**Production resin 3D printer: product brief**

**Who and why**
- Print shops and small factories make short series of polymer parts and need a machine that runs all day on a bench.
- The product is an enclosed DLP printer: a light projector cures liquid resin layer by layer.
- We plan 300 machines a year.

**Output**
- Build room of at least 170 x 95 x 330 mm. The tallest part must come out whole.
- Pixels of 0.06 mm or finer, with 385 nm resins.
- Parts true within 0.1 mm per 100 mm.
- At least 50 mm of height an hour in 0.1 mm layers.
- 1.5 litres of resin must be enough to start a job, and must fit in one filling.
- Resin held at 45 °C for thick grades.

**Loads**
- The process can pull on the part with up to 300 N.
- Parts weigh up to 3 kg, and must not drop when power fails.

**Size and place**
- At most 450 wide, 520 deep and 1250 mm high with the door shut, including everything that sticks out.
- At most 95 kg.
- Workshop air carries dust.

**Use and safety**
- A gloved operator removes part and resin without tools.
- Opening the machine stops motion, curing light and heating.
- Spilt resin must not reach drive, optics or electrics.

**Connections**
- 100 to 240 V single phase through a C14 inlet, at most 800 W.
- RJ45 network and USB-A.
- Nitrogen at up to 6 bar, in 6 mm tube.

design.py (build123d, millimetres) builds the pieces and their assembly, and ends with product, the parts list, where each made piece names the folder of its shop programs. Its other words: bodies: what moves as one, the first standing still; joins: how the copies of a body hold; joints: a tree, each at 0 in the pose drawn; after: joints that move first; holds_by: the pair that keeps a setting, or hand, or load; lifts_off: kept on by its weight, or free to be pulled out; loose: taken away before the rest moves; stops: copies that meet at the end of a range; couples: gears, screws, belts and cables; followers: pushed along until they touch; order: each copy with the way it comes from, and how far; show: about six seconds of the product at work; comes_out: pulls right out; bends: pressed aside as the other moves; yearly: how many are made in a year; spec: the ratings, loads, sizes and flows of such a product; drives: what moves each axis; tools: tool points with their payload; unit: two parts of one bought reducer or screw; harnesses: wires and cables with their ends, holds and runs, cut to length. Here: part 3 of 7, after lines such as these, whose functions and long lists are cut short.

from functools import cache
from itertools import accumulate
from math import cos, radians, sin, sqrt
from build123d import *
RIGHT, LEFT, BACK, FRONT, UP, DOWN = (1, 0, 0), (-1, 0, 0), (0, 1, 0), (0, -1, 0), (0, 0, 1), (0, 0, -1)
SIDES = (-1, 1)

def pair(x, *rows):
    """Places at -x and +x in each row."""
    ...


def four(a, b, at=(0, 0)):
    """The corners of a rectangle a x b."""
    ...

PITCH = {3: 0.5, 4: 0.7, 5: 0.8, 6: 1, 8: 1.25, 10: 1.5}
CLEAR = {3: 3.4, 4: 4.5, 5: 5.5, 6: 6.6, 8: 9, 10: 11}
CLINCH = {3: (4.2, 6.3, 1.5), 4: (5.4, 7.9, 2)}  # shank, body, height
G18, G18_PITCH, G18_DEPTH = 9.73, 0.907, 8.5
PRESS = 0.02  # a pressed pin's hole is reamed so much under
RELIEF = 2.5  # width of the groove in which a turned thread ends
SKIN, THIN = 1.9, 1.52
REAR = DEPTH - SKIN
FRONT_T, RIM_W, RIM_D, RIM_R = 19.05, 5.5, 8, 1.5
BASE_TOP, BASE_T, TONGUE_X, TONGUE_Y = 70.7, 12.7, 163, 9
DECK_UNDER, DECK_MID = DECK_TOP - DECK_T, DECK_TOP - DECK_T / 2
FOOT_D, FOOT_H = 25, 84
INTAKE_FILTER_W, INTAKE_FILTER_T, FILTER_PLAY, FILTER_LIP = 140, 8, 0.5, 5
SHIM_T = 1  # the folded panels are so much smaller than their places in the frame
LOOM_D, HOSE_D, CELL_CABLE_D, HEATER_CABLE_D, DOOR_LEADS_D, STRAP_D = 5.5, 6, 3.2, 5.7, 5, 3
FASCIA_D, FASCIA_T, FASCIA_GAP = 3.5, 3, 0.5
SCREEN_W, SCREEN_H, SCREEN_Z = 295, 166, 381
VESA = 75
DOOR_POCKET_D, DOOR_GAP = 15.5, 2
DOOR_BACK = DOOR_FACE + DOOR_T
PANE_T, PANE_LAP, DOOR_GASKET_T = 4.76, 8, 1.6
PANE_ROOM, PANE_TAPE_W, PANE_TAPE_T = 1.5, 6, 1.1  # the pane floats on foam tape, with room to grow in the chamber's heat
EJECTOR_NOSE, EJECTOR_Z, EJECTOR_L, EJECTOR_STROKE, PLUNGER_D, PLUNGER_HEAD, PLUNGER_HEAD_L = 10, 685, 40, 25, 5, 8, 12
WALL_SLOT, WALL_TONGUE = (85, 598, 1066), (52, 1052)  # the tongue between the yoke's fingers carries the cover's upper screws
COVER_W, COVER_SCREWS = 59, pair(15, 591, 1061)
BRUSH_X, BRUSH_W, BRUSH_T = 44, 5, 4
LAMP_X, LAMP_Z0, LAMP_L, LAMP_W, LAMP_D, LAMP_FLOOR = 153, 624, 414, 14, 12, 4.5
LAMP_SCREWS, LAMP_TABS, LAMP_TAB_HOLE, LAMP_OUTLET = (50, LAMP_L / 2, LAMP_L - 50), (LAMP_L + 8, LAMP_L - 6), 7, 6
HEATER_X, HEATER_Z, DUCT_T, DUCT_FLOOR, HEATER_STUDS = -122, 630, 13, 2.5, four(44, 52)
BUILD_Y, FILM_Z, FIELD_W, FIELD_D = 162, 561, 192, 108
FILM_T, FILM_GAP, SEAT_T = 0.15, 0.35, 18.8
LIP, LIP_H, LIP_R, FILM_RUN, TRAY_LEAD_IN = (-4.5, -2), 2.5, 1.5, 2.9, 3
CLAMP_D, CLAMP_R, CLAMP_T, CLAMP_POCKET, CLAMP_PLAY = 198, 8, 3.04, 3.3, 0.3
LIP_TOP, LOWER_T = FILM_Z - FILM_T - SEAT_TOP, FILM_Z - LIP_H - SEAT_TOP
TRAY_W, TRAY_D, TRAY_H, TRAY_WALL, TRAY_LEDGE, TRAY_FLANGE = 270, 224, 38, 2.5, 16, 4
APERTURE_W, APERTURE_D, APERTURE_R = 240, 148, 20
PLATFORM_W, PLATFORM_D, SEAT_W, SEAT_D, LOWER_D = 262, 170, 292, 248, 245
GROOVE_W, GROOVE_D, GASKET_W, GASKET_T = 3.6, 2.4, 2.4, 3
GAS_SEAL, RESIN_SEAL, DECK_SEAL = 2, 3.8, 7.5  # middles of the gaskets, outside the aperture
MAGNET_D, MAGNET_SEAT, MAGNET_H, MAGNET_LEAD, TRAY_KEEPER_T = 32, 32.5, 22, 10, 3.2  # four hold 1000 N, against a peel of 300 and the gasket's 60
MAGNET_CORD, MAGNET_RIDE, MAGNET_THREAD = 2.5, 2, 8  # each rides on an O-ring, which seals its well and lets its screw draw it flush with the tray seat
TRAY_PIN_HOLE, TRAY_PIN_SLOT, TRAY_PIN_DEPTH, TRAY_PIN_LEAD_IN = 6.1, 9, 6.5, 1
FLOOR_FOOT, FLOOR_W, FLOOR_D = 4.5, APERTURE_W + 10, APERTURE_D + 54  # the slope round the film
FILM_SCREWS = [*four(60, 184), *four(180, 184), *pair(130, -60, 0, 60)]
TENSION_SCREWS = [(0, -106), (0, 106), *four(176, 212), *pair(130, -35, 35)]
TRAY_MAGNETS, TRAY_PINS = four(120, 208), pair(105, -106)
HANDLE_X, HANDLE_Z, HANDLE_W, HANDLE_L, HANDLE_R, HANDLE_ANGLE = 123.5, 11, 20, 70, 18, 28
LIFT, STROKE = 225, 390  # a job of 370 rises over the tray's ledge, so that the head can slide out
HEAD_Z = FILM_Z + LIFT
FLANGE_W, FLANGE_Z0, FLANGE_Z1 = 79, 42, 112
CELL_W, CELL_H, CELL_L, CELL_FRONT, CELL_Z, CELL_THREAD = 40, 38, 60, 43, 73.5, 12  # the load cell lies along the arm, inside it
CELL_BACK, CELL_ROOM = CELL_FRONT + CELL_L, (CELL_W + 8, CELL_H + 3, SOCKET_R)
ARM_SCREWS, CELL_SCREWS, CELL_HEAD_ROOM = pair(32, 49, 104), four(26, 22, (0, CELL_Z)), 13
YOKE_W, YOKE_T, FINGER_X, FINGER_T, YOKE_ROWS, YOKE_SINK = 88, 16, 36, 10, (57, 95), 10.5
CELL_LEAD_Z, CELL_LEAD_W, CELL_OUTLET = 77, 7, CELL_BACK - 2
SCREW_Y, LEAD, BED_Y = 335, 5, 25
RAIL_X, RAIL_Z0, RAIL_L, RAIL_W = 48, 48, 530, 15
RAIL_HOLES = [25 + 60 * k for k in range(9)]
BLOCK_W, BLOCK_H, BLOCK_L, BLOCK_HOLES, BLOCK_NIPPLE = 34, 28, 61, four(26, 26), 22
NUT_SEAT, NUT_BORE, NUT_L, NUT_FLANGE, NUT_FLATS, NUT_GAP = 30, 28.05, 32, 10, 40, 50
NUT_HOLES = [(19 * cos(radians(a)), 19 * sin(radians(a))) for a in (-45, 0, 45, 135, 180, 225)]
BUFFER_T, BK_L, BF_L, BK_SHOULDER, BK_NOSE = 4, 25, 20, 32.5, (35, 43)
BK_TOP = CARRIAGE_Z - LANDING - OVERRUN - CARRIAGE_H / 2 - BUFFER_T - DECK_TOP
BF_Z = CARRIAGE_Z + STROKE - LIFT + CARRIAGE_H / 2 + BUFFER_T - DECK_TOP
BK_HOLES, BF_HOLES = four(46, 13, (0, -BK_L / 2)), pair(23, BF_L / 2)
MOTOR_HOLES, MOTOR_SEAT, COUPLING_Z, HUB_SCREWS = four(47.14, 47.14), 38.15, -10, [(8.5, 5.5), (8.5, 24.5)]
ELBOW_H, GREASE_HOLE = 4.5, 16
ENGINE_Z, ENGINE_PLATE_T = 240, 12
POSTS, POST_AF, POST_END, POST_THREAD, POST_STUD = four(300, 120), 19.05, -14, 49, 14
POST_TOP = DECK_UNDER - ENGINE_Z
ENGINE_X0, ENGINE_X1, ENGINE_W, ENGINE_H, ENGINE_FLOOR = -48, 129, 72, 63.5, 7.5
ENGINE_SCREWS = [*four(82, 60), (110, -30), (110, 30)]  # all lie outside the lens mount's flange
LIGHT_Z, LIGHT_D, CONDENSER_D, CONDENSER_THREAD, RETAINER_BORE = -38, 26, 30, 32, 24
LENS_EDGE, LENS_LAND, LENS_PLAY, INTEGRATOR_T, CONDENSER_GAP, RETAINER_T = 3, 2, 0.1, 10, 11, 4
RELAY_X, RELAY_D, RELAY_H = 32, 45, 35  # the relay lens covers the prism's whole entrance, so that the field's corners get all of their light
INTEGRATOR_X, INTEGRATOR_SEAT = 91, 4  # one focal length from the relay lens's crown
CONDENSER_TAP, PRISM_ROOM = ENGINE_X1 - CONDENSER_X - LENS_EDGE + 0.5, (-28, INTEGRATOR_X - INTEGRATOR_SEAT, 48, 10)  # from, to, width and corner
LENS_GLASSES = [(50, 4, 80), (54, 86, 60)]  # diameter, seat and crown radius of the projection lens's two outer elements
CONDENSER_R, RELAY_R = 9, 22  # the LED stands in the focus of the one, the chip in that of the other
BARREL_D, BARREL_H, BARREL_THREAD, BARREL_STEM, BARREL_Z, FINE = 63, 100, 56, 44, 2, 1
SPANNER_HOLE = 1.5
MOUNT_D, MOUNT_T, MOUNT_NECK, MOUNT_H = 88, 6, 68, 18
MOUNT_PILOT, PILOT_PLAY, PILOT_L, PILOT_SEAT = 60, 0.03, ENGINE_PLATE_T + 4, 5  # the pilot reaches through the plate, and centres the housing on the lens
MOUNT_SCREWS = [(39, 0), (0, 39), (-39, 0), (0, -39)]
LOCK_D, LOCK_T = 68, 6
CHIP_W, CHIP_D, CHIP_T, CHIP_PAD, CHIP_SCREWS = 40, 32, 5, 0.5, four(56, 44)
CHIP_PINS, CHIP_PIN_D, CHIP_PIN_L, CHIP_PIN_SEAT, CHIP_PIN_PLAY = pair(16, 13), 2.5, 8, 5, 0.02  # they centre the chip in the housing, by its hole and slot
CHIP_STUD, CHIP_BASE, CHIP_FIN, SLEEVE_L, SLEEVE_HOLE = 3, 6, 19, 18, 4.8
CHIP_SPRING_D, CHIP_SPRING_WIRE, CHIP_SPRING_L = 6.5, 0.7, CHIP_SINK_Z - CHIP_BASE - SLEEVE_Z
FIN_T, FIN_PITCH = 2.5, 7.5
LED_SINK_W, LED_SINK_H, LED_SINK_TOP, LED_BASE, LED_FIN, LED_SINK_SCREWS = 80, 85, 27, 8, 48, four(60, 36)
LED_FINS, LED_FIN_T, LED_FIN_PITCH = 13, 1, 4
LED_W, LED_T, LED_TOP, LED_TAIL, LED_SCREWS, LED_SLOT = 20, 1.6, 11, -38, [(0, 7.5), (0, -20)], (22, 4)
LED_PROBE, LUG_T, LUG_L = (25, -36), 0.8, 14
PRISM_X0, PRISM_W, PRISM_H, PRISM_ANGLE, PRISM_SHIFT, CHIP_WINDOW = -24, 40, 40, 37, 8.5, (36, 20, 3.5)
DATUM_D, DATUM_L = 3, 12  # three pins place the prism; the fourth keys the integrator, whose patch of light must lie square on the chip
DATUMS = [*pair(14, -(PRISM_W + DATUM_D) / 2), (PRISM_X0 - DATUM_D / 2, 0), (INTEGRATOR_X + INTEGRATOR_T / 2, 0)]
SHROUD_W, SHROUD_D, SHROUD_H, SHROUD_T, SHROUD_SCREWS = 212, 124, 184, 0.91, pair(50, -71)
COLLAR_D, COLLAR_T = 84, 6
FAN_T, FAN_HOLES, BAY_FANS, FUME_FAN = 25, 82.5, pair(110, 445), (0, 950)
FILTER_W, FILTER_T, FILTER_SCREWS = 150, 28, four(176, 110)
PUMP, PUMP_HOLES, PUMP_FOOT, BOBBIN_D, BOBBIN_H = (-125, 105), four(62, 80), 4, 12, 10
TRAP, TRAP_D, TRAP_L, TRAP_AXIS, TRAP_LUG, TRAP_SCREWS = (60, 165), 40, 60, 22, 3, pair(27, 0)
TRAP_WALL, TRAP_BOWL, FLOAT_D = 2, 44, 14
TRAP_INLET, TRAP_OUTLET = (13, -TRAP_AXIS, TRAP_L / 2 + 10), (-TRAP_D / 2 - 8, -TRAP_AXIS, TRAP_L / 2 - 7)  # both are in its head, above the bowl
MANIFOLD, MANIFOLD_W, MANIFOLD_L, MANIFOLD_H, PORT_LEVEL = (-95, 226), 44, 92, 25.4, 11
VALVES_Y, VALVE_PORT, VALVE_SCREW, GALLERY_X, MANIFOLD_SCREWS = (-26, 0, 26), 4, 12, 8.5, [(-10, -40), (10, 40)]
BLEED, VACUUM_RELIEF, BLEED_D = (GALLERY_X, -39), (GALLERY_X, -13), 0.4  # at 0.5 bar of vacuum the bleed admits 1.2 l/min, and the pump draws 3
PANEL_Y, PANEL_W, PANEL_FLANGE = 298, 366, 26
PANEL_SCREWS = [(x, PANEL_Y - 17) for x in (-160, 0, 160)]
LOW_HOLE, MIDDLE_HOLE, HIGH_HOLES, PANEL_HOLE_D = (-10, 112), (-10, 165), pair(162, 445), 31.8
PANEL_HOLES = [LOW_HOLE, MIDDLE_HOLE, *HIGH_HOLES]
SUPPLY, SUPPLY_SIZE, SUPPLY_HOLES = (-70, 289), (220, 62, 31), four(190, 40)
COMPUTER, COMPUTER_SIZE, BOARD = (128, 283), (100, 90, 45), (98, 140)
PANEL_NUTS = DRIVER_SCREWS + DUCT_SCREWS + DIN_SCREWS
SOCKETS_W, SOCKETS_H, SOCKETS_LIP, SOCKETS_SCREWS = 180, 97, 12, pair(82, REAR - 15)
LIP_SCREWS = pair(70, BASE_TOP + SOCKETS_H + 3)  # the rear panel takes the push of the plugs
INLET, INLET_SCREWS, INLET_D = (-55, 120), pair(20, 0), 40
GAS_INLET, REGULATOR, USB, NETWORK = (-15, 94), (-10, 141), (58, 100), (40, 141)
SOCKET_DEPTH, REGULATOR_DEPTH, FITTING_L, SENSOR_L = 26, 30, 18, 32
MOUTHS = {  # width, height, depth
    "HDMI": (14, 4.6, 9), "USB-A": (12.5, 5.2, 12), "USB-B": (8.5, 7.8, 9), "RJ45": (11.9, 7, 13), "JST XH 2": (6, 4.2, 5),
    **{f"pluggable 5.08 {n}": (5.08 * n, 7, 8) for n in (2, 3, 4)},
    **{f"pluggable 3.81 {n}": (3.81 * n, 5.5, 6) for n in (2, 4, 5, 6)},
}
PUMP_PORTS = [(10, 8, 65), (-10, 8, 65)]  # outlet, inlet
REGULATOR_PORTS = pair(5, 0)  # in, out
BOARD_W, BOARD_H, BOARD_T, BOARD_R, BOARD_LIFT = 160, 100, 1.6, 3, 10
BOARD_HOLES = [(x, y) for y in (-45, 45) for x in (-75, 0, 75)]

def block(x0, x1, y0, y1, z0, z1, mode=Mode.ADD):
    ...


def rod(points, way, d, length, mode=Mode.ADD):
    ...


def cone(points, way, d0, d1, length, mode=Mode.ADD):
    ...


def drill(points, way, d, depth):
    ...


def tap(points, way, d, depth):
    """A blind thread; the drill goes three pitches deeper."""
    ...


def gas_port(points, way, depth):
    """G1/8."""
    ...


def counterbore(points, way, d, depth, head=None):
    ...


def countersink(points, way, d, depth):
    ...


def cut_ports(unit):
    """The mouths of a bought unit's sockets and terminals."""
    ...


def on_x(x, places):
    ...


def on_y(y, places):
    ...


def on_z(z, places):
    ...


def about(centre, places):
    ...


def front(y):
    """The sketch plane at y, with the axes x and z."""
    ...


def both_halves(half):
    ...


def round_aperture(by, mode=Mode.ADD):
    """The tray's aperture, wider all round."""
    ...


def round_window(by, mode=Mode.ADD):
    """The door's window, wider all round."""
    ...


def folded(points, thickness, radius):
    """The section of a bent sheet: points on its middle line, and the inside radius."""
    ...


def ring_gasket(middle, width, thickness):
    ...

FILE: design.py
def make_deck_gasket():
    """Keeps spilt resin from the deck's openings under the platform."""
    return ring_gasket(DECK_SEAL, GASKET_W, GASKET_T)


def make_tray_lower():
    """The tension screws draw Tray upper down on it, and the clamped film over its lip."""
    with BuildPart() as lower:
        with BuildSketch():
            RectangleRounded(TRAY_W + 2 * TRAY_FLANGE, LOWER_D, 4)
        extrude(amount=LOWER_T)
        with BuildSketch(Plane.XY.offset(LOWER_T)):
            RectangleRounded(TRAY_W + 2 * CLAMP_PLAY, CLAMP_D + 2 * CLAMP_PLAY, CLAMP_R)
        extrude(amount=-CLAMP_POCKET, mode=Mode.SUBTRACT)
        with BuildSketch():
            round_aperture(LIP[1])
        extrude(amount=LIP_TOP)
        fillet(lower.faces().sort_by(Axis.Z)[-1].edges(), LIP_R)
        with BuildSketch():
            round_aperture(LIP[0])
        extrude(amount=LIP_TOP, mode=Mode.SUBTRACT)
        drill(on_z(0, TRAY_PINS[:1]), UP, TRAY_PIN_HOLE, TRAY_PIN_DEPTH)
        with BuildSketch():
            with Locations(TRAY_PINS[1]):
                SlotOverall(TRAY_PIN_SLOT, TRAY_PIN_HOLE)
        extrude(amount=TRAY_PIN_DEPTH, mode=Mode.SUBTRACT)
        for k, lead_in in ((2, TRAY_LEAD_IN), (1, TRAY_PIN_LEAD_IN), (0, TRAY_PIN_LEAD_IN)):  # aperture, slot and hole
            chamfer(lower.faces().sort_by(Axis.Z)[0].inner_wires().sort_by(SortBy.LENGTH)[k].edges(), lead_in)
        counterbore(on_z(0, TENSION_SCREWS), UP, 3, LOWER_T)
        drill(on_z(0, TRAY_MAGNETS), UP, MAGNET_SEAT, TRAY_KEEPER_T)
        drill(on_z(0, TRAY_MAGNETS), UP, 3, LOWER_T)
    return lower.part


def film_blank(z=0):
    """Flat, as it is cut and clamped."""
    with BuildPart() as film:
        with BuildSketch(Plane.XY.offset(z)):
            RectangleRounded(TRAY_W, CLAMP_D, CLAMP_R)
        extrude(amount=-FILM_T)
        drill(on_z(z, FILM_SCREWS + TENSION_SCREWS), DOWN, CLEAR[3], FILM_T)
    return film.part


def make_film():
    """Stretched over the lip; the face that the resin wets is z = 0."""
    with BuildPart() as film:
        add(film_blank(-LIP_H))
        for top, mode in ((0, Mode.ADD), (-FILM_T, Mode.SUBTRACT)):
            with BuildSketch(Plane.XY.offset(top - LIP_H)):
                round_aperture(0)
            with BuildSketch(Plane.XY.offset(top)):
                round_aperture(-FILM_RUN)
            loft(ruled=True, mode=mode)
    return film.part


def make_film_clamp():
    with BuildPart() as clamp:
        with BuildSketch():
            RectangleRounded(TRAY_W, CLAMP_D, CLAMP_R)
            round_aperture(0, Mode.SUBTRACT)
        extrude(amount=CLAMP_T)
        countersink(on_z(0, FILM_SCREWS), UP, 3, CLAMP_T)
        drill(on_z(0, TENSION_SCREWS), UP, 4, CLAMP_T)
    return clamp.part


def make_tray_upper():
    with BuildPart() as tray:
        with BuildSketch(Plane.XY.offset(-LIP_H)):
            RectangleRounded(TRAY_W, TRAY_D, 4)
            round_aperture(0, Mode.SUBTRACT)
        extrude(amount=LIP_H + TRAY_H)
        with BuildSketch(Plane.XY.offset(TRAY_LEDGE)):
            RectangleRounded(TRAY_W - 2 * TRAY_WALL, TRAY_D - 2 * TRAY_WALL, 7)
        extrude(amount=TRAY_H, mode=Mode.SUBTRACT)
        with BuildSketch(Plane.XY.offset(FLOOR_FOOT)):  # the floor slopes to the film
            round_aperture(0)
        with BuildSketch(Plane.XY.offset(TRAY_LEDGE)):
            RectangleRounded(FLOOR_W, FLOOR_D, APERTURE_R)
        loft(ruled=True, mode=Mode.SUBTRACT)
        with BuildSketch(Plane.XY.offset(-LIP_H)):
            round_aperture(RESIN_SEAL + GROOVE_W / 2)
            round_aperture(RESIN_SEAL - GROOVE_W / 2, Mode.SUBTRACT)
        extrude(amount=GROOVE_D, mode=Mode.SUBTRACT)
        tap(on_z(-LIP_H, FILM_SCREWS), UP, 3, 6)
        tap(on_z(-LIP_H, TENSION_SCREWS), UP, 3, 8.5)
        for s in SIDES:
            tap(on_y(s * TRAY_D / 2, pair(HANDLE_X, HANDLE_Z)), (0, -s, 0), 4, 8)
    return tray.part


def make_tray_keeper():
    with BuildPart() as keeper:
        rod([(0, 0, 0)], UP, MAGNET_D, TRAY_KEEPER_T)
        countersink([(0, 0, 0)], UP, 3, TRAY_KEEPER_T)
    return keeper.part


def make_tray_handle():
    """Upright about its pivots. One corner of each heel stops it there, the other when it leans out."""
    y, r, lean = TRAY_D / 2 + 0.3 + SKIN / 2, 4, radians(HANDLE_ANGLE)
    x, drop = HANDLE_W / 2 - r, HANDLE_Z + LIP_H - r
    inner, outer = (-x, -drop), (x, -(drop - x * sin(lean)) / cos(lean))
    with BuildPart() as handle:
        top = HANDLE_L - SKIN / 2
        extrude(Plane.YZ * folded([(-y, -HANDLE_W), (-y, top), (y, top), (y, -HANDLE_W)], SKIN, HANDLE_R - SKIN), HANDLE_W / 2, both=True)
        with BuildSketch(front(0)):
            Polygon((-HANDLE_W / 2, inner[1]), inner, outer, (HANDLE_W / 2, outer[1]), (HANDLE_W / 2, HANDLE_L), (-HANDLE_W / 2, HANDLE_L))
            SlotArc(Edge.make_line(inner, outer), 2 * r)
            Circle(2.6, mode=Mode.SUBTRACT)
        extrude(amount=TRAY_D, both=True, mode=Mode.INTERSECT)
    return handle.part


def make_printed_part():
    """The lattice that hangs from the head; its top is z = 0."""
    cell, strut, height, depth = 24, 4, LIFT, 96
    columns, rows = FIELD_W // cell, height // cell + 1
    with BuildPart() as lattice:
        with BuildSketch(front(-depth / 2)):
            with Locations((0, -height / 2)):
                Rectangle(FIELD_W, height)
            with Locations(*pair(FIELD_W / 2 + 4, *[-2 * cell * k - 4 for k in range(rows // 2 + 1)])):
                Polygon((-18, 0), (0, -cell + 1), (18, 0), (0, cell - 1), mode=Mode.SUBTRACT)
            spots = [(i * cell / 2, -4 - k * cell / 2) for k in range(1, 2 * rows - 2) for i in range(1 - columns, columns) if (i + k) % 2]
            with Locations(*[(x, z) for x, z in spots if abs(x) < FIELD_W / 2 - cell / 2 or (z + 4) % (2 * cell) == cell]):
                RegularPolygon(cell / 2 - strut * 0.7, 4, mode=Mode.SUBTRACT)
        extrude(amount=depth, dir=BACK)
        with BuildSketch(Plane.YZ):  # cells of twice the size run across
            with Locations(*[(i * cell, -4 - k * cell) for k in range(1, rows - 1) for i in (-1, 0, 1) if (i + k) % 2 == 0]):
                RegularPolygon(cell - strut, 4)
        extrude(amount=FIELD_W, both=True, mode=Mode.SUBTRACT)
    return lattice.part


# ================================================================ Projector
def make_projector_post():
    """Hangs from the deck; the nuts on its lower thread set the image's size and squareness."""
    shoulder = POST_END + POST_THREAD
    with BuildPart() as post:
        with BuildSketch(Plane.XY.offset(shoulder)):
            RegularPolygon(POST_AF / 2, 6, major_radius=False)
        extrude(amount=POST_TOP - shoulder)
        for z, way, d, length in ((shoulder, DOWN, 10, POST_THREAD), (POST_TOP, UP, 8, POST_STUD)):
            rod([(0, 0, z)], way, d - 1.6 * PITCH[d], RELIEF)  # thread relief
            rod([Vector(0, 0, z) + Vector(way) * RELIEF], way, d, length - RELIEF)
        chamfer(post.faces().sort_by(Axis.Z)[0].edges() + post.faces().sort_by(Axis.Z)[-1].edges(), 1)
    return post.part


def make_projector_plate():
    with BuildPart() as plate:
        with BuildSketch():
            RectangleRounded(330, 150, 12)
            Circle(MOUNT_PILOT / 2, mode=Mode.SUBTRACT)
            with Locations((ENGINE_X1 + LED_BASE, 0)):  # the LED's cooling air rises here
                RectangleRounded(LED_FIN, 60, 7, align=(Align.MIN, Align.CENTER), mode=Mode.SUBTRACT)
            with Locations((-100, 0)):
                RectangleRounded(76, 90, 12, mode=Mode.SUBTRACT)
        extrude(amount=ENGINE_PLATE_T)
        drill(on_z(0, POSTS), UP, CLEAR[10], ENGINE_PLATE_T)
        counterbore(on_z(ENGINE_PLATE_T, ENGINE_SCREWS), DOWN, 4, ENGINE_PLATE_T)
        drill(on_z(0, MOUNT_SCREWS), UP, 4, ENGINE_PLATE_T)
    return plate.part


def make_engine_housing():
    """The light runs along -x through the condensers, down the prism to the mirror chip, and up to the lens."""
    mouth, (slot_w, slot_d), (x0, x1, width, corner) = [(ENGINE_X1, 0, LIGHT_Z)], LED_SLOT, PRISM_ROOM
    with BuildPart() as housing:
        block(ENGINE_X0, ENGINE_X1, -ENGINE_W / 2, ENGINE_W / 2, -ENGINE_H, 0)
        chamfer(housing.edges().filter_by(Axis.Z), 1)
        with BuildSketch():
            with Locations(((x0 + x1) / 2, 0)):
                RectangleRounded(x1 - x0, width, corner)
        extrude(amount=ENGINE_FLOOR - ENGINE_H, mode=Mode.SUBTRACT)
        drill([(0, 0, 0)], DOWN, MOUNT_PILOT, PILOT_SEAT)
        with BuildSketch():
            RectangleRounded(*CHIP_WINDOW)
        extrude(amount=-ENGINE_H, mode=Mode.SUBTRACT)
        drill(mouth, LEFT, LIGHT_D, ENGINE_X1 - x1)
        drill(mouth, LEFT, CONDENSER_D + LENS_PLAY, ENGINE_X1 - INTEGRATOR_X)
        drill(mouth, LEFT, CONDENSER_THREAD, CONDENSER_TAP)  # M32 x 1
        drill(mouth, LEFT, CONDENSER_THREAD - FINE, CONDENSER_TAP + 2 * FINE)
        block(ENGINE_X1 - slot_d, ENGINE_X1, -slot_w / 2, slot_w / 2, -ENGINE_H, LIGHT_Z, Mode.SUBTRACT)  # for the LED's board
        tap(on_z(0, ENGINE_SCREWS), DOWN, 4, 10)
        tap(on_z(-ENGINE_H, CHIP_SCREWS), UP, 3, ENGINE_FLOOR)
        drill(on_z(-ENGINE_H, CHIP_PINS), UP, CHIP_PIN_D - PRESS, CHIP_PIN_SEAT)
        drill(on_z(-ENGINE_H, DATUMS), UP, DATUM_D - PRESS, DATUM_L)
        tap(on_x(ENGINE_X1, about((0, LIGHT_Z), LED_SINK_SCREWS)), LEFT, 4, 10)
    return housing.part


def turned(profile):
    """A closed profile of diameters and heights, revolved about z."""
    with BuildSketch(Plane.XZ) as section:
        Polygon(*[(d / 2, z) for d, z in profile], align=None)
    revolve(section.sketch, Axis.Z)


def make_condenser_spacer():
    return sleeve(CONDENSER_D, CONDENSER_D - 2 * LENS_LAND, CONDENSER_GAP)


def retainer(thread, bore):
    """A threaded ring, with two holes for a pin spanner."""
    with BuildPart() as ring:
        rod([(0, 0, 0)], UP, thread, RETAINER_T)
        chamfer(ring.edges().filter_by(GeomType.CIRCLE), 0.6)
        drill([(0, 0, 0)], UP, bore, RETAINER_T)
        drill(on_z(RETAINER_T, pair((thread + bore) / 4 - 0.3, 0)), DOWN, SPANNER_HOLE, 2)
    return ring.part


def make_condenser_retainer():
    return retainer(CONDENSER_THREAD, RETAINER_BORE)


def make_lens_mount():
    with BuildPart() as mount:
        rod([(0, 0, 0)], UP, MOUNT_D, MOUNT_T)
        rod([(0, 0, 0)], DOWN, MOUNT_PILOT - PILOT_PLAY, PILOT_L)
        rod([(0, 0, 0)], UP, MOUNT_NECK, MOUNT_H)
        chamfer(mount.faces().sort_by(Axis.Z)[0].edges() + mount.faces().sort_by(Axis.Z)[-1].edges(), 0.5)
        drill([(0, 0, -PILOT_L)], UP, BARREL_THREAD, PILOT_L + MOUNT_H)  # M56 x 1
        drill(on_z(0, MOUNT_SCREWS), UP, CLEAR[4], MOUNT_T)
    return mount.part


def make_focus_lock():
    """A knurled ring that jams the barrel's thread."""
    with BuildPart() as ring:
        rod([(0, 0, 0)], UP, LOCK_D, LOCK_T)
        chamfer(ring.edges().filter_by(GeomType.CIRCLE), 0.8)
        drill([(0, 0, 0)], UP, BARREL_THREAD, LOCK_T)  # M56 x 1
    return ring.part


def make_led_heat_sink():
    """Upright skived fins over the intake fan, with an ear for the screws at each side; the base is x = 0."""
    with BuildPart() as sink:
        with BuildSketch(Plane.XY.offset(LED_SINK_TOP)):
            Rectangle(LED_BASE, LED_SINK_W, align=(Align.MIN, Align.CENTER))
            with Locations((LED_BASE, 0)):
                with GridLocations(0, LED_FIN_PITCH, 1, LED_FINS):
                    Rectangle(LED_FIN, LED_FIN_T, align=(Align.MIN, Align.CENTER))
        extrude(amount=-LED_SINK_H)
        drill(on_x(0, LED_SINK_SCREWS), RIGHT, CLEAR[4], LED_BASE)
        tap(on_x(0, [*LED_SCREWS, LED_PROBE]), RIGHT, 3, 5.5)
    return sink.part


def make_chip_heat_sink():
    """Its stud reaches through the chip's board; the face under the board is z = 0."""
    with BuildPart() as sink:
        block(-34, 34, -28, 28, -CHIP_BASE, 0)
        chamfer(sink.edges().filter_by(Axis.Z), 2)
        with BuildSketch():
            RectangleRounded(18, 12, 1)
        extrude(amount=CHIP_STUD)
        with Locations((0, 0, -CHIP_BASE)):
            with GridLocations(0, FIN_PITCH, 1, 5):
                Box(68, FIN_T, CHIP_FIN, align=(Align.CENTER, Align.CENTER, Align.MAX))
        drill(on_z(0, CHIP_SCREWS), DOWN, SLEEVE_HOLE, CHIP_BASE)
    return sink.part


def make_chip_spring():
    return sleeve(CHIP_SPRING_D, CHIP_SPRING_D - 2 * CHIP_SPRING_WIRE, CHIP_SPRING_L)


def make_shroud_half():
    """Keeps dust off the lens and stray light out of the bay. It hangs from z = 0, in front of the beam's axis."""
    t, x, y, low = SHROUD_T, SHROUD_W / 2, -SHROUD_D / 2, -SHROUD_H
    with BuildPart() as shroud:
        extrude(Plane.YZ * folded([(y - 16, -t / 2), (y, -t / 2), (y, low + t / 2), (-0.2, low + t / 2)], t, t), x - 2.5, both=True)
        extrude(Plane.XY.offset(low + 3) * folded([(-x, -0.2), (-x, y), (x, y), (x, -0.2)], t, t), SHROUD_H - 6, UP)
        drill([(0, 0, low)], UP, BARREL_D + 4, t)
        drill(on_z(0, SHROUD_SCREWS), DOWN, 5, t)
    return shroud.part


def make_lens_collar():
    """Foam, stretched over the barrel; it closes the gap to the shroud."""
    return sleeve(COLLAR_D, BARREL_D - 0.6, COLLAR_T)

# ================================================================ Air and electrics
def make_manifold():
    """Inflate, vacuum and purge valves, front to rear; the first two share a gallery, with the bleed and a relief valve for each way."""
    x, mouth = MANIFOLD_W / 2, [(GALLERY_X, -MANIFOLD_L / 2, PORT_LEVEL)]
    with BuildPart() as manifold:
        block(-x, x, -MANIFOLD_L / 2, MANIFOLD_L / 2, 0, MANIFOLD_H)
        for s in SIDES:
            ports = [(s * x, y, PORT_LEVEL) for y in VALVES_Y]
            gas_port(ports, (-s, 0, 0), G18_DEPTH)
            drill(ports, (-s, 0, 0), 5, x - 2.5)
        drill(on_z(MANIFOLD_H, pair(VALVE_PORT, *VALVES_Y)), DOWN, 2, MANIFOLD_H - PORT_LEVEL)
        drill(mouth, BACK, 5 - PITCH[5], MANIFOLD_L / 2)
        drill(mouth, BACK, 5, 6)
        drill(on_z(MANIFOLD_H, [BLEED, VACUUM_RELIEF]), DOWN, 5, 5)
        drill(on_z(MANIFOLD_H, [BLEED, VACUUM_RELIEF]), DOWN, 5 - PITCH[5], MANIFOLD_H - PORT_LEVEL)
        tap(on_z(MANIFOLD_H, pair(VALVE_SCREW, *VALVES_Y)), DOWN, 3, 6)
        counterbore(on_z(MANIFOLD_H, MANIFOLD_SCREWS), DOWN, 4, MANIFOLD_H)
    return manifold.part


def make_electrics_plate():
    """The face that carries the units is y = 0."""
    y, low, high = -SKIN / 2, BASE_TOP + SKIN / 2, DECK_UNDER - SHIM_T - SKIN / 2
    with BuildPart() as plate:
        extrude(Plane.YZ * folded([(-PANEL_FLANGE, low), (y, low), (y, high), (-PANEL_FLANGE, high)], SKIN, SKIN), PANEL_W / 2, both=True)
        drill([(x, y - PANEL_Y, BASE_TOP) for x, y in PANEL_SCREWS], UP, 5, DECK_UNDER - BASE_TOP)
        drill(on_y(0, about(SUPPLY, SUPPLY_HOLES) + four(VESA, VESA, COMPUTER)), FRONT, CLEAR[4], SKIN)
        drill(on_y(0, PANEL_NUTS + about(TRAP, TRAP_SCREWS)), FRONT, CLINCH[4][0], SKIN)
        drill(on_y(0, about(BOARD, BOARD_HOLES)), FRONT, 4.2, SKIN)
        drill(on_y(0, PANEL_HOLES), FRONT, PANEL_HOLE_D, SKIN)
    return plate.part


def make_socket_panel():
    """The outer face is y = 0."""
    y, low = -SKIN / 2, BASE_TOP + SKIN / 2
    with BuildPart() as plate:
        extrude(Plane.YZ * folded([(-24, low), (y, low), (y, BASE_TOP + SOCKETS_H + SOCKETS_LIP)], SKIN, SKIN), SOCKETS_W / 2, both=True)
        drill([(x, y - REAR, BASE_TOP) for x, y in SOCKETS_SCREWS], UP, 5, SKIN)
        drill(on_y(0, [REGULATOR, USB, NETWORK]), FRONT, 22.4, SKIN)
        drill(on_y(0, [GAS_INLET]), FRONT, 14.3, SKIN)
        with BuildSketch(front(0)):
            with Locations(INLET):
                RectangleRounded(28.4, 48.4, 2)  # C14 inlet with switch and fuse
        extrude(amount=SKIN, dir=FRONT, mode=Mode.SUBTRACT)
        drill(on_y(0, about(INLET, INLET_SCREWS)), FRONT, CLINCH[3][0], SKIN)
        drill(on_y(0, LIP_SCREWS), FRONT, CLINCH[4][0], SKIN)
    return plate.part


def make_control_board():
    with BuildPart() as board:
        with BuildSketch():
            RectangleRounded(BOARD_W, BOARD_H, BOARD_R)
        extrude(amount=BOARD_T)
        drill(on_z(0, BOARD_HOLES), UP, 3.2, BOARD_T)
    return board.part


# ================================================================ Bought units, to their catalogue sizes
def make_foot():
    with BuildPart() as foot:
        with BuildSketch(Plane.XZ):
            r = FOOT_D / 2
            Polygon((0, 0), (r, 0), (r, 3), (6.5, 9), (5, 9), (5, FOOT_H - 1), (4, FOOT_H), (0, FOOT_H))
        revolve(axis=Axis.Z)
        with BuildSketch(Plane.XY.offset(9)):
            RegularPolygon(5.5, 6, major_radius=False)
        extrude(amount=8)
    return foot.part


@cache
def make_shim():
    """It slides round its screw along x."""
    with BuildPart() as shim:
        with BuildSketch():
            with Locations((-2, 0)):
                RectangleRounded(20, 16, 1)
            with Locations((10, 0)):
                SlotCenterToCenter(20, CLEAR[4], mode=Mode.SUBTRACT)
        extrude(amount=SHIM_T)
    return shim.part


def make_pane_tape():
    with BuildPart() as tape:
        with BuildSketch(front(-PANE_T)):
            round_window((PANE_LAP + PANE_TAPE_W) / 2)
            round_window((PANE_LAP - PANE_TAPE_W) / 2, Mode.SUBTRACT)
        extrude(amount=PANE_TAPE_T, dir=FRONT)
    return tape.part


def make_pane_film():
    with BuildPart() as film:
        with BuildSketch(front(0)):
            round_window(2.5)
        extrude(amount=0.1, dir=BACK)
    return film.part


def make_touchscreen():
    """The face behind the fascia is y = 0."""
    back = FRONT_T - FASCIA_D
    with BuildPart() as screen:
        with BuildSketch(front(0)):
            RectangleRounded(SCREEN_W, SCREEN_H, 1)
        extrude(amount=FASCIA_T, dir=FRONT)
        block(-157.5, 157.5, 0, back, -95, 95)
        drill(on_y(back, four(VESA, VESA)), FRONT, 4, 8)
        cut_ports("Touchscreen")
    return screen.part


def barrel(d, length, face=0.0):
    """A threaded sensor or magnet; its working face is z = 0."""
    with BuildPart() as body:
        rod([(0, 0, 0)], DOWN, d, length)
        chamfer(body.edges().filter_by(GeomType.CIRCLE), 0.4)
        if face:
            drill([(0, 0, 0)], DOWN, face, 1)
    return body.part


def make_lamp():
    with BuildPart() as lamp:
        block(-3.9, 3.9, -LAMP_D - 0.5, -LAMP_FLOOR, 4, LAMP_L - 4)
        fillet(lamp.edges().filter_by(Axis.Z).group_by(Axis.Y)[0], 2)
        start, knee = Vector(0, 2.5 - LAMP_D, LAMP_L - 6), Vector(0, -LAMP_FLOOR / 2, LAMP_TABS[0])
        rod([start], knee - start, 3.5, (knee - start).length)  # its lead rises from the upper end to the wall
        rod([(0, -LAMP_FLOOR, z) for z in LAMP_TABS], BACK, LAMP_TAB_HOLE - 1, LAMP_FLOOR + LAMP_OUTLET)  # moulded round the tabs
        for z in LAMP_TABS:
            block(-0.25, 0.25, LAMP_OUTLET, LAMP_OUTLET + 6, z - 1.4, z + 1.4)
    return lamp.part


def make_heater():
    with BuildPart() as heater:
        block(-32, 32, 0, 3, -32, 32)
        block(-32, 32, 3, 50, -20, 20)
        rod([(0, 50, -20)], UP, 76, 40)  # the blower's scroll, and its inlet
        drill([(0, 50, 20)], DOWN, 50, 36)
        with BuildSketch(front(0)):
            with GridLocations(7, 0, 8, 1):
                Rectangle(4, 32)
        extrude(amount=50, dir=BACK, mode=Mode.SUBTRACT)
        drill(on_y(0, HEATER_STUDS), BACK, CLEAR[4], 3)
        block(-10, 10, 48, 62, -29, -20)
        cut_ports("Heater")
    return heater.part


def rail_section(play, mode=Mode.ADD):
    """Size 15; its foot is y = 0."""
    w, waist = RAIL_W / 2 + play, 5 + play
    Polygon(*both_halves([(w, 0), (w, -4), (waist, -6.5), (waist, -8.5), (w, -11), (w, -13), (w - 2, -15 - play)]), mode=mode)


def make_rail():
    with BuildPart() as rail:
        with BuildSketch():
            rail_section(0)
        extrude(amount=RAIL_L)
        drill([(0, 0, z) for z in RAIL_HOLES], FRONT, 4.5, 15)
        drill([(0, -15, z) for z in RAIL_HOLES], BACK, 7.5, 5.3)
    return rail.part


def make_guide_block():
    with BuildPart() as guide:
        block(-BLOCK_W / 2, BLOCK_W / 2, -BLOCK_H, -4.3, -20, 20)
        block(0.5 - BLOCK_W / 2, BLOCK_W / 2 - 0.5, 0.5 - BLOCK_H, -4.3, -BLOCK_L / 2, BLOCK_L / 2)  # end caps with wipers
        with BuildSketch():
            rail_section(0.04)
        extrude(amount=BLOCK_L, both=True, mode=Mode.SUBTRACT)
        drill([(0, -BLOCK_NIPPLE, BLOCK_L / 2)], DOWN, 4, 5)
        drill(on_y(-BLOCK_H, BLOCK_HOLES), BACK, 4, 6)
    return guide.part


def make_ball_screw():
    """Screw end 12 below, a journal of 10 above; the lower shoulder is z = 0."""
    length = BF_Z - BK_TOP
    with BuildPart() as screw:
        rod([(0, 0, 0)], UP, 16, length)
        rod([(0, 0, 0)], DOWN, 12, 36)
        rod([(0, 0, -36)], DOWN, 10, 15)
        rod([(0, 0, length)], UP, 10, 16)
    return screw.part


def make_ball_nut():
    with BuildPart() as nut:
        with BuildSketch():
            Circle(24)
            Rectangle(48, NUT_FLATS, mode=Mode.INTERSECT)
        extrude(amount=NUT_FLANGE)
        rod([(0, 0, 0)], DOWN, 28, NUT_L)
        drill([(0, 0, NUT_FLANGE)], DOWN, 16.06, NUT_L + NUT_FLANGE)
        drill(on_z(0, NUT_HOLES), UP, CLEAR[5], NUT_FLANGE)
        drill([(0, -NUT_FLATS / 2, NUT_FLANGE / 2)], BACK, 6, 5)
    return nut.part


def bearing_unit(z0, z1, bore, holes):
    with BuildPart() as unit:
        block(-30, 30, BED_Y - BK_SHOULDER, BED_Y, z0, z1)
        block(-BK_NOSE[0] / 2, BK_NOSE[0] / 2, BED_Y - BK_NOSE[1], BED_Y, z0, z1)
        drill([(0, 0, z0)], UP, bore, z1 - z0)
        drill(on_y(BED_Y, holes), FRONT, CLEAR[6], BK_SHOULDER)
    return unit.part


def make_fixed_bearing():
    return bearing_unit(-BK_L, 0, 19.06, BK_HOLES)


def make_end_bearing():
    return bearing_unit(0, BF_L, 17.06, BF_HOLES)


def sleeve(outside, bore, length):
    with BuildPart() as ring:
        rod([(0, 0, 0)], UP, outside, length)
        drill([(0, 0, 0)], UP, bore, length)
    return ring.part


def disc(d, length):
    with BuildPart() as plain:
        rod([(0, 0, 0)], UP, d, length)
    return plain.part


def make_screw_locknut():
    with BuildPart() as nut:
        with BuildSketch():
            RectangleRounded(19, 19, 4)
            Circle(6, mode=Mode.SUBTRACT)
        extrude(amount=8)
    return nut.part


def make_coupling():
    with BuildPart() as coupling:
        rod([(0, 0, 0)], UP, 25, 30)
        with BuildSketch(Plane.XZ):
            with Locations((12.5, 12), (12.5, 18)):
                Rectangle(5, 1.5)
        revolve(axis=Axis.Z, mode=Mode.SUBTRACT)
        drill([(0, 0, 0)], UP, 8, 30)
        drill([(0, 0, 30)], DOWN, 10, 15)
        block(0, 13, -0.5, 0.5, 0, 30, Mode.SUBTRACT)
        counterbore(on_y(-13, HUB_SCREWS), BACK, 3, 13, 9)
        drill(on_y(0, HUB_SCREWS), BACK, 3, 13)
    return coupling.part


def make_motor_case():
    """NEMA 23, with brake and encoder at the tail; its flange is z = 0."""
    with BuildPart() as motor:
        with BuildSketch():
            RectangleRounded(57, 57, 4)
        extrude(amount=-5)
        with BuildSketch(Plane.XY.offset(-5)):
            Rectangle(57, 57)
            with Locations(*four(57, 57)):
                RectangleRounded(20, 20, 4, mode=Mode.SUBTRACT)
        extrude(amount=-71)
        rod([(0, 0, -76)], DOWN, 55, 39)
        rod([(0, 0, 0)], UP, 38.1, 1.6)
        drill(on_z(0, MOTOR_HOLES), DOWN, 5, 5)
        drill([(0, 0, 1.6)], DOWN, 8.06, 21.6)
    return motor.part


def make_motor_shaft():
    with BuildPart() as shaft:
        rod([(0, 0, -20)], UP, 8, 41)
    return shaft.part


def make_load_cell():
    """A parallelogram of two beams: it reads the upright force on its free end, whatever the moment."""
    middle, hinge, bore, outlet = CELL_FRONT + CELL_L / 2, 9, 14, CELL_LEAD_W - 1
    with BuildPart() as cell:
        block(-CELL_W / 2, CELL_W / 2, CELL_FRONT, CELL_BACK, CELL_Z - CELL_H / 2, CELL_Z + CELL_H / 2)
        chamfer(cell.edges().filter_by(Axis.Y), 1.5)
        with BuildSketch(Plane.YZ):
            with Locations(*four(2 * hinge, CELL_H - bore - 8, (middle, CELL_Z))):
                Circle(bore / 2)
            with Locations((middle, CELL_Z)):
                Rectangle(2 * hinge, CELL_H - bore)
        extrude(amount=CELL_W / 2, both=True, mode=Mode.SUBTRACT)
        block(CELL_W / 2, FINGER_X + outlet / 2, CELL_OUTLET - 8, CELL_OUTLET, CELL_LEAD_Z - outlet / 2, CELL_LEAD_Z + outlet / 2)  # the cable's angled outlet
        drill(on_y(CELL_FRONT, CELL_SCREWS), BACK, 6, CELL_THREAD)
        drill(on_y(CELL_BACK, CELL_SCREWS), FRONT, 6, CELL_THREAD)
    return cell.part


def make_tray_magnet():
    with BuildPart() as magnet:
        rod([(0, 0, 0)], UP, MAGNET_D, MAGNET_H)
        drill([(0, 0, 0)], UP, 4, MAGNET_THREAD)
    return magnet.part


def lens(d, radius):
    """Plano-convex, on its flat face; the parabolic one has this radius at its crown, and a ground land round it."""
    r = d / 2 - LENS_LAND
    crown = LENS_EDGE + r * r / (2 * radius)
    with BuildPart() as glass:
        with BuildSketch(Plane.XZ):
            with BuildLine():
                Polyline((0, crown), (0, 0), (d / 2, 0), (d / 2, LENS_EDGE), (r, LENS_EDGE))
                Bezier((0, crown), (r / 2, crown), (r, LENS_EDGE))
            make_face()
        revolve(axis=Axis.Z)
    return glass.part


def make_relay_lens():
    """Edged to the prism's entrance, and bonded on it."""
    with BuildPart() as relay:
        add(lens(RELAY_D, RELAY_R))
        block(-RELAY_H / 2, RELAY_H / 2, -PRISM_W / 2, PRISM_W / 2, 0, RELAY_D, Mode.INTERSECT)
    return relay.part


def make_mirror_chip():
    hole = CHIP_PIN_D + CHIP_PIN_PLAY
    with BuildPart() as chip:
        with BuildSketch():
            Rectangle(CHIP_W, CHIP_D)
            with Locations(CHIP_PINS[0]):
                Circle(hole / 2, mode=Mode.SUBTRACT)
            with Locations(CHIP_PINS[1]):
                SlotOverall(hole + 1, hole, mode=Mode.SUBTRACT)
        extrude(amount=CHIP_T)
    return chip.part


def make_projection_lens():
    (rear_d, rear_z, _), (front_d, front_z, _) = LENS_GLASSES
    with BuildPart() as barrel:
        rod([(0, 0, 0)], UP, BARREL_THREAD, BARREL_STEM - RELIEF)  # M56 x 1
        rod([(0, 0, 0)], UP, BARREL_THREAD - 1.6 * FINE, BARREL_STEM)  # thread relief
        rod([(0, 0, BARREL_STEM)], UP, BARREL_D, BARREL_H - BARREL_STEM)
        chamfer(barrel.faces().sort_by(Axis.Z)[0].edges() + barrel.faces().sort_by(Axis.Z)[-1].edges(), 1)
        for d, z in ((rear_d - 2 * LENS_LAND, 0), (rear_d, rear_z), (front_d, front_z)):
            drill([(0, 0, z)], UP, d, BARREL_H - z)
    return barrel.part


def make_integrator():
    with BuildPart() as array:
        rod([(0, 0, 0)], UP, CONDENSER_D, INTEGRATOR_T)
        block(CONDENSER_D / 2 - 1.8, CONDENSER_D, -(DATUM_D + LENS_PLAY) / 2, (DATUM_D + LENS_PLAY) / 2, 0, INTEGRATOR_T, Mode.SUBTRACT)
    return array.part


def prism_wedge(keep):
    """The lamp's light meets the gap at 53 degrees, is reflected whole, and falls on the chip at 24; the image meets it at 37, and passes."""
    with BuildPart() as wedge:
        block(PRISM_X0, RELAY_X, -PRISM_W / 2, PRISM_W / 2, 0, PRISM_H)
        split(bisect_by=Plane((PRISM_SHIFT, 0, LIGHT_Z + ENGINE_H - ENGINE_FLOOR), z_dir=(-sin(radians(PRISM_ANGLE)), 0, cos(radians(PRISM_ANGLE)))), keep=keep)
    return wedge.part


def make_led_thermistor():
    """In a ring lug, which lies against x = 0."""
    with BuildPart() as probe:
        rod([(0, 0, 0)], LEFT, 6.5, LUG_T)
        block(-LUG_T, 0, -2, 2, -6, 0)
        block(-4, 0, -2, 2, -LUG_L, -6)
        drill([(0, 0, 0)], LEFT, 3.2, LUG_T)
    return probe.part


def make_uv_led():
    """The back of its copper core is x = 0; the tail with its leads hangs out of the housing."""
    with BuildPart() as led:
        block(-LED_T, 0, -LED_W / 2, LED_W / 2, LED_TAIL, LED_TOP)
        block(-LED_T - 1.5, -LED_T, -6, 6, -4, 4)
        drill(on_x(0, LED_SCREWS), LEFT, CLEAR[3], LED_T)
    return led.part


@cache
def grease_nipple(d):
    """Its thread points to -z."""
    with BuildPart() as nipple:
        with BuildSketch():
            RegularPolygon(d / 2 + 0.5, 6, major_radius=False)
        extrude(amount=2.5)
        turned([(0, -4), (d, -4), (d, 2.5), (0.7 * d, 3.5), (d, 5.2), (0.6 * d, 7), (0, 7)])
        drill([(0, 0, -4)], UP, 1.2, 11)
    return nipple.part


@cache
def elbow_nipple(d):
    """Its thread points to -z, its ball to +x."""
    with BuildPart() as nipple:
        block(-3.5, 3.5, -3.5, 3.5, 0, ELBOW_H + 3.5)
        rod([(0, 0, 0)], DOWN, d, 4)
        with Locations(Plane((3.5, 0, ELBOW_H), z_dir=RIGHT)):
            add(grease_nipple(d))
    return nipple.part


def shouldered(nose, nose_l, d, length):
    """A magnet or switch that screws in up to its shoulder, z = 0."""
    with BuildPart() as body:
        rod([(0, 0, 0)], UP, nose, nose_l)
        rod([(0, 0, 0)], DOWN, d, length)
        for s in SIDES:  # spanner flats
            block(s * (d / 2 - 0.75), s * d, -d, d, -length, -length / 2, Mode.SUBTRACT)
    return body.part


def make_door_ejector():
    """When the magnets let go, this pushes the door's edge clear of the rim."""
    nose = FRONT_T - DOOR_POCKET_D
    with BuildPart() as ejector:
        add(shouldered(EJECTOR_NOSE, nose, 12.5, EJECTOR_L))
        drill([(0, 0, 0)], UP, PLUNGER_D + 0.1, nose)
        drill([(0, 0, 0)], DOWN, PLUNGER_HEAD + 0.1, EJECTOR_STROKE + PLUNGER_HEAD_L + 1)
    return ejector.part


def make_ejector_plunger():
    """Pushed in by the shut door."""
    with BuildPart() as plunger:
        rod([(0, 0, -EJECTOR_STROKE)], DOWN, PLUNGER_HEAD, PLUNGER_HEAD_L)
        rod([(0, 0, -EJECTOR_STROKE)], UP, PLUNGER_D, EJECTOR_STROKE + FRONT_T - DOOR_BACK)
        fillet(plunger.faces().sort_by(Axis.Z)[-1].edges(), 2)
    return plunger.part


def make_slot_brush(side):
    """A strip brush behind the wall's slot; its bristles reach to the column cover, and part round the yoke's finger."""
    z0, z1 = WALL_SLOT[1] - 2, WALL_SLOT[2] + 2
    with BuildPart() as brush:
        block(side * BRUSH_X, side * (BRUSH_X + BRUSH_W), 0, BRUSH_T, z0, z1)
        for low, high in ((z0, HEAD_Z + FLANGE_Z0), (HEAD_Z + FLANGE_Z1, z1)):
            block(side * COVER_W / 2, side * BRUSH_X, 0.5, 1.3, low, high)
    return brush.part


def slab(x, y, z):
    """A plain unit that stands on z = 0."""
    with BuildPart() as unit:
        block(-x / 2, x / 2, -y / 2, y / 2, 0, z)
    return unit.part


def make_chip_board():
    """The formatter board with its four spacers; its top is z = 0."""
    with BuildPart() as board:
        block(-70, 36, -35, 35, -1.6, 0)
        block(-65, -49, 23, 35, 0, 6)
        block(-64, -56, 12, 18, -8.6, -1.6)
        cut_ports("Chip board")
        rod(on_z(0, CHIP_SCREWS), UP, 6, CHIP_T)
        block(-23, 23, -19, 19, 0, 3)  # socket
        block(-20.02, 20.02, -16.02, 16.02, 0, 3, Mode.SUBTRACT)
        block(-10, 10, -7, 7, -1.6, 0, Mode.SUBTRACT)
        drill(on_z(-1.6, CHIP_SCREWS), UP, CLEAR[3], CHIP_T + 1.6)
    return board.part


def fan(size, holes, hole_d):
    with BuildPart() as unit:
        with BuildSketch():
            RectangleRounded(size, size, 6)
            Circle(size / 2 - 2, mode=Mode.SUBTRACT)
        extrude(amount=FAN_T)
        rod([(0, 0, 0)], UP, 0.38 * size, FAN_T - 2)
        with Locations((0, 0, 1)):
            Box(size - 2, 4, 2, rotation=(0, 0, 45))
            Box(size - 2, 4, 2, rotation=(0, 0, -45))
        with Locations((0, 0, 13)):
            with PolarLocations(0.29 * size, 7):
                Box(0.3 * size, 0.21 * size, 1.2, rotation=(35, 0, 0))
        drill(on_z(0, four(holes, holes)), UP, hole_d, FAN_T)
    return unit.part


def make_exhaust_fan():
    with BuildPart() as unit:
        add(fan(92, FAN_HOLES, CLEAR[4]))
        cut_ports("Exhaust fan")
    return unit.part


def make_intake_filter():
    w = INTAKE_FILTER_W / 2
    with BuildPart() as cassette:
        block(-w, w, -w, w, 0, INTAKE_FILTER_T)
        chamfer(cassette.faces().sort_by(Axis.Y)[0].edges(), 2)  # leads in under the lips and over the seal
        with BuildSketch():
            with GridLocations(21, 21, 6, 6):
                Rectangle(19.5, 19.5)
        extrude(amount=INTAKE_FILTER_T, mode=Mode.SUBTRACT)
        block(-w - 5, w + 5, w, w + 2, 0, INTAKE_FILTER_T + 5)  # flange and grip
        block(-20, 20, w + 2, w + 14, 5, 8)
    return cassette.part


def make_carbon_filter():
    with BuildPart() as cassette:
        block(-FILTER_W / 2, FILTER_W / 2, 0, FILTER_T, -FILTER_W / 2, FILTER_W / 2)
        chamfer(cassette.edges().filter_by(Axis.Z), 1)
        block(-65, 65, 0, 4, -65, 65, Mode.SUBTRACT)
    return cassette.part


def make_pump():
    with BuildPart() as pump:
        with BuildSketch():
            RectangleRounded(74, 92, 5)
        extrude(amount=PUMP_FOOT)
        block(-24, 24, -46, -2, PUMP_FOOT, 58)  # crank case
        with BuildSketch(Plane.XY.offset(58)):  # valve head
            with Locations((0, -24)):
                RectangleRounded(44, 40, 5)
        extrude(amount=14)
        drill(on_z(72, four(32, 28, (0, -24))), DOWN, 6, 2)
        rod([(0, -2, 30)], BACK, 42, 62)  # motor
        chamfer(pump.faces().sort_by(Axis.Y)[-1].edges(), 2)
        rod(PUMP_PORTS, FRONT, 11, 12)
        drill(PUMP_PORTS, FRONT, 6, 12)
        drill(on_z(0, PUMP_HOLES), UP, CLEAR[4], PUMP_FOOT)
    return pump.part


def make_pump_mount():
    """A rubber bobbin: the pump must not shake the image."""
    with BuildPart() as bobbin:
        rod([(0, 0, 0)], UP, BOBBIN_D, BOBBIN_H)
        rod([(0, 0, 0)], DOWN, 4, 10)
        drill([(0, 0, BOBBIN_H)], DOWN, 4, 5)
    return bobbin.part


def make_relief_valve():
    """Its thread points to -z. It opens before the film is overstretched."""
    with BuildPart() as relief:
        with BuildSketch():
            RegularPolygon(4, 6, major_radius=False)
        extrude(amount=5)
        turned([(0, -4), (5, -4), (5, 0), (7.5, 0), (7.5, 14), (6, 16), (0, 16)])
        drill([(0, 0, -4)], UP, 2, 8)
        drill([(0, 0, 16)], DOWN, 3, 6)
    return relief.part


def make_bleed():
    """Its thread points to -z. The pump's speed sets the pressure against it, and it lets the film back to rest when both valves are shut."""
    with BuildPart() as bleed:
        with BuildSketch():
            RegularPolygon(4, 6, major_radius=False)
        extrude(amount=4)
        turned([(0, -4), (5, -4), (5, 0), (7, 0), (7, 4), (5, 11), (0, 11)])
        drill([(0, 0, -4)], UP, BLEED_D, 8)
    return bleed.part


def make_resin_trap():
    """If the film tears, the resin falls into the bowl, and lifts the float to the seat in the head through which the air is drawn. Its lugs lie against y = 0."""
    floor = TRAP_WALL - TRAP_L / 2
    with BuildPart() as trap:
        rod([(0, -TRAP_AXIS, -TRAP_L / 2)], UP, TRAP_D, TRAP_L)
        block(-6, 6, -TRAP_AXIS, 0, -5, 5)
        with BuildSketch(front(0)):
            SlotCenterToCenter(2 * TRAP_SCREWS[1][0], 10)
        extrude(amount=TRAP_LUG, dir=FRONT)
        rod([TRAP_INLET], DOWN, 12, 10)
        rod([TRAP_OUTLET], RIGHT, 12, 10)
        drill([(0, -TRAP_AXIS, floor)], UP, TRAP_D - 2 * TRAP_WALL, TRAP_BOWL)
        rod(on_z(floor, four(FLOAT_D - 2, FLOAT_D - 2, (0, -TRAP_AXIS))), UP, 2, TRAP_BOWL)  # the float's cage
        drill([TRAP_INLET], DOWN, HOSE_D, TRAP_L / 2)
        drill([TRAP_OUTLET], RIGHT, HOSE_D, 3 - TRAP_OUTLET[0])
        drill([(0, *TRAP_OUTLET[1:])], DOWN, 4, 10)  # the float's seat
        drill(on_y(0, TRAP_SCREWS), FRONT, CLEAR[4], TRAP_LUG)
    return trap.part


def make_trap_float():
    """It lies on the floor of the empty bowl."""
    with BuildPart() as ball:
        with Locations((0, -TRAP_AXIS, TRAP_WALL + (FLOAT_D - TRAP_L) / 2)):
            Sphere(FLOAT_D / 2)
    return ball.part


def valve(vented):
    """A vented one breathes through the silencer on its coil while it is off."""
    with BuildPart() as body:
        block(-16, 16, -7.5, 7.5, 0, 10)
        block(-8, 8, -7.5, 7.5, 10, 44)
        if vented:
            cone([(0, 0, 44)], UP, 8, 6, 10)
        drill(on_z(0, pair(VALVE_SCREW, 0)), UP, CLEAR[3], 10)
        drill(on_z(0, pair(4, 0)), UP, 2, 6)
        drill([(-4, 0, 5)], RIGHT, 2, 8)
        cut_ports("Valve")
    return body.part


def g18_unit(d, length, bore):
    """A fitting or sensor on a G1/8 thread, which points to -z."""
    with BuildPart() as unit:
        with BuildSketch():
            RegularPolygon(6.5, 6, major_radius=False)
        extrude(amount=7)
        rod([(0, 0, 7)], UP, d, length - 7)
        rod([(0, 0, 0)], DOWN, G18, 5.5)
        drill([(0, 0, -5.5)], UP, 4, 8)
        if bore:
            drill([(0, 0, length)], DOWN, bore, length - 2)
    return unit.part


def panel_unit(thread, flange, proud, depth):
    """A round socket, fitting or regulator: flange on z = 0, thread and body below."""
    with BuildPart() as unit:
        rod([(0, 0, 0)], UP, flange, proud)
        rod([(0, 0, 0)], DOWN, thread, 12)
        rod([(0, 0, -12)], DOWN, thread - 2, depth - 12)
    return unit.part


def feed_through(kind):
    w, h, depth = MOUTHS[kind]
    with BuildPart() as unit:
        add(panel_unit(22, 27, 3, SOCKET_DEPTH))
        for z0, z1 in ((3 - depth, 3), (-SOCKET_DEPTH, depth - SOCKET_DEPTH)):
            block(-w / 2, w / 2, -h / 2, h / 2, z0, z1, Mode.SUBTRACT)
    return unit.part


def make_gas_regulator():
    with BuildPart() as regulator:
        add(panel_unit(22, 27, 4, REGULATOR_DEPTH))
        rod([(0, 0, 4)], UP, 24, 20)  # its knob is pulled to turn, and pushed to lock
        chamfer(regulator.faces().sort_by(Axis.Z)[-1].edges(), 1.5)
        with Locations((0, 0, 16)):
            with PolarLocations(13, 10):
                Cylinder(2, 16, mode=Mode.SUBTRACT)
        drill(on_z(-REGULATOR_DEPTH, REGULATOR_PORTS), UP, 6, 16)
        drill(on_z(13 - REGULATOR_DEPTH, REGULATOR_PORTS[:1]), RIGHT, 3, 10)
    return regulator.part


def make_gas_inlet():
    with BuildPart() as inlet:
        add(panel_unit(14, 18, 8, SOCKET_DEPTH))
        drill([(0, 0, 8)], DOWN, 6, SOCKET_DEPTH + 8)
    return inlet.part


def make_mains_inlet():
    with BuildPart() as inlet:
        with BuildSketch(front(0)):
            RectangleRounded(48, 54, 4)
        extrude(amount=3, dir=BACK)
        with BuildSketch(front(0)):
            RectangleRounded(28, 48, 2)
        extrude(amount=INLET_D, dir=FRONT)
        block(-12.25, 12.25, -14, 3, -22, -5.5, Mode.SUBTRACT)  # C14 mouth
        for x, z, length in ((-7, -15.75, 12), (7, -15.75, 12), (0, -11.75, 15)):
            block(x - 1, x + 1, -14, length - 14, z - 2, z + 2)
        block(-12.25, 12.25, 3, 4, -3, 6)  # fuse drawer
        block(-9.5, 9.5, 3, 7, 9, 22)  # rocker
        drill(on_y(0, INLET_SCREWS), BACK, CLEAR[3], 3)
    return inlet.part


def cased(name, size, holes):
    """A case with M4 threads in its back, y = 0."""
    w, h, depth = size
    block(-w / 2, w / 2, 0, depth, -h / 2, h / 2)
    chamfer(faces().sort_by(Axis.Y)[-1].edges(), 1.5)
    drill(on_y(0, holes), BACK, 4, 6)
    cut_ports(name)
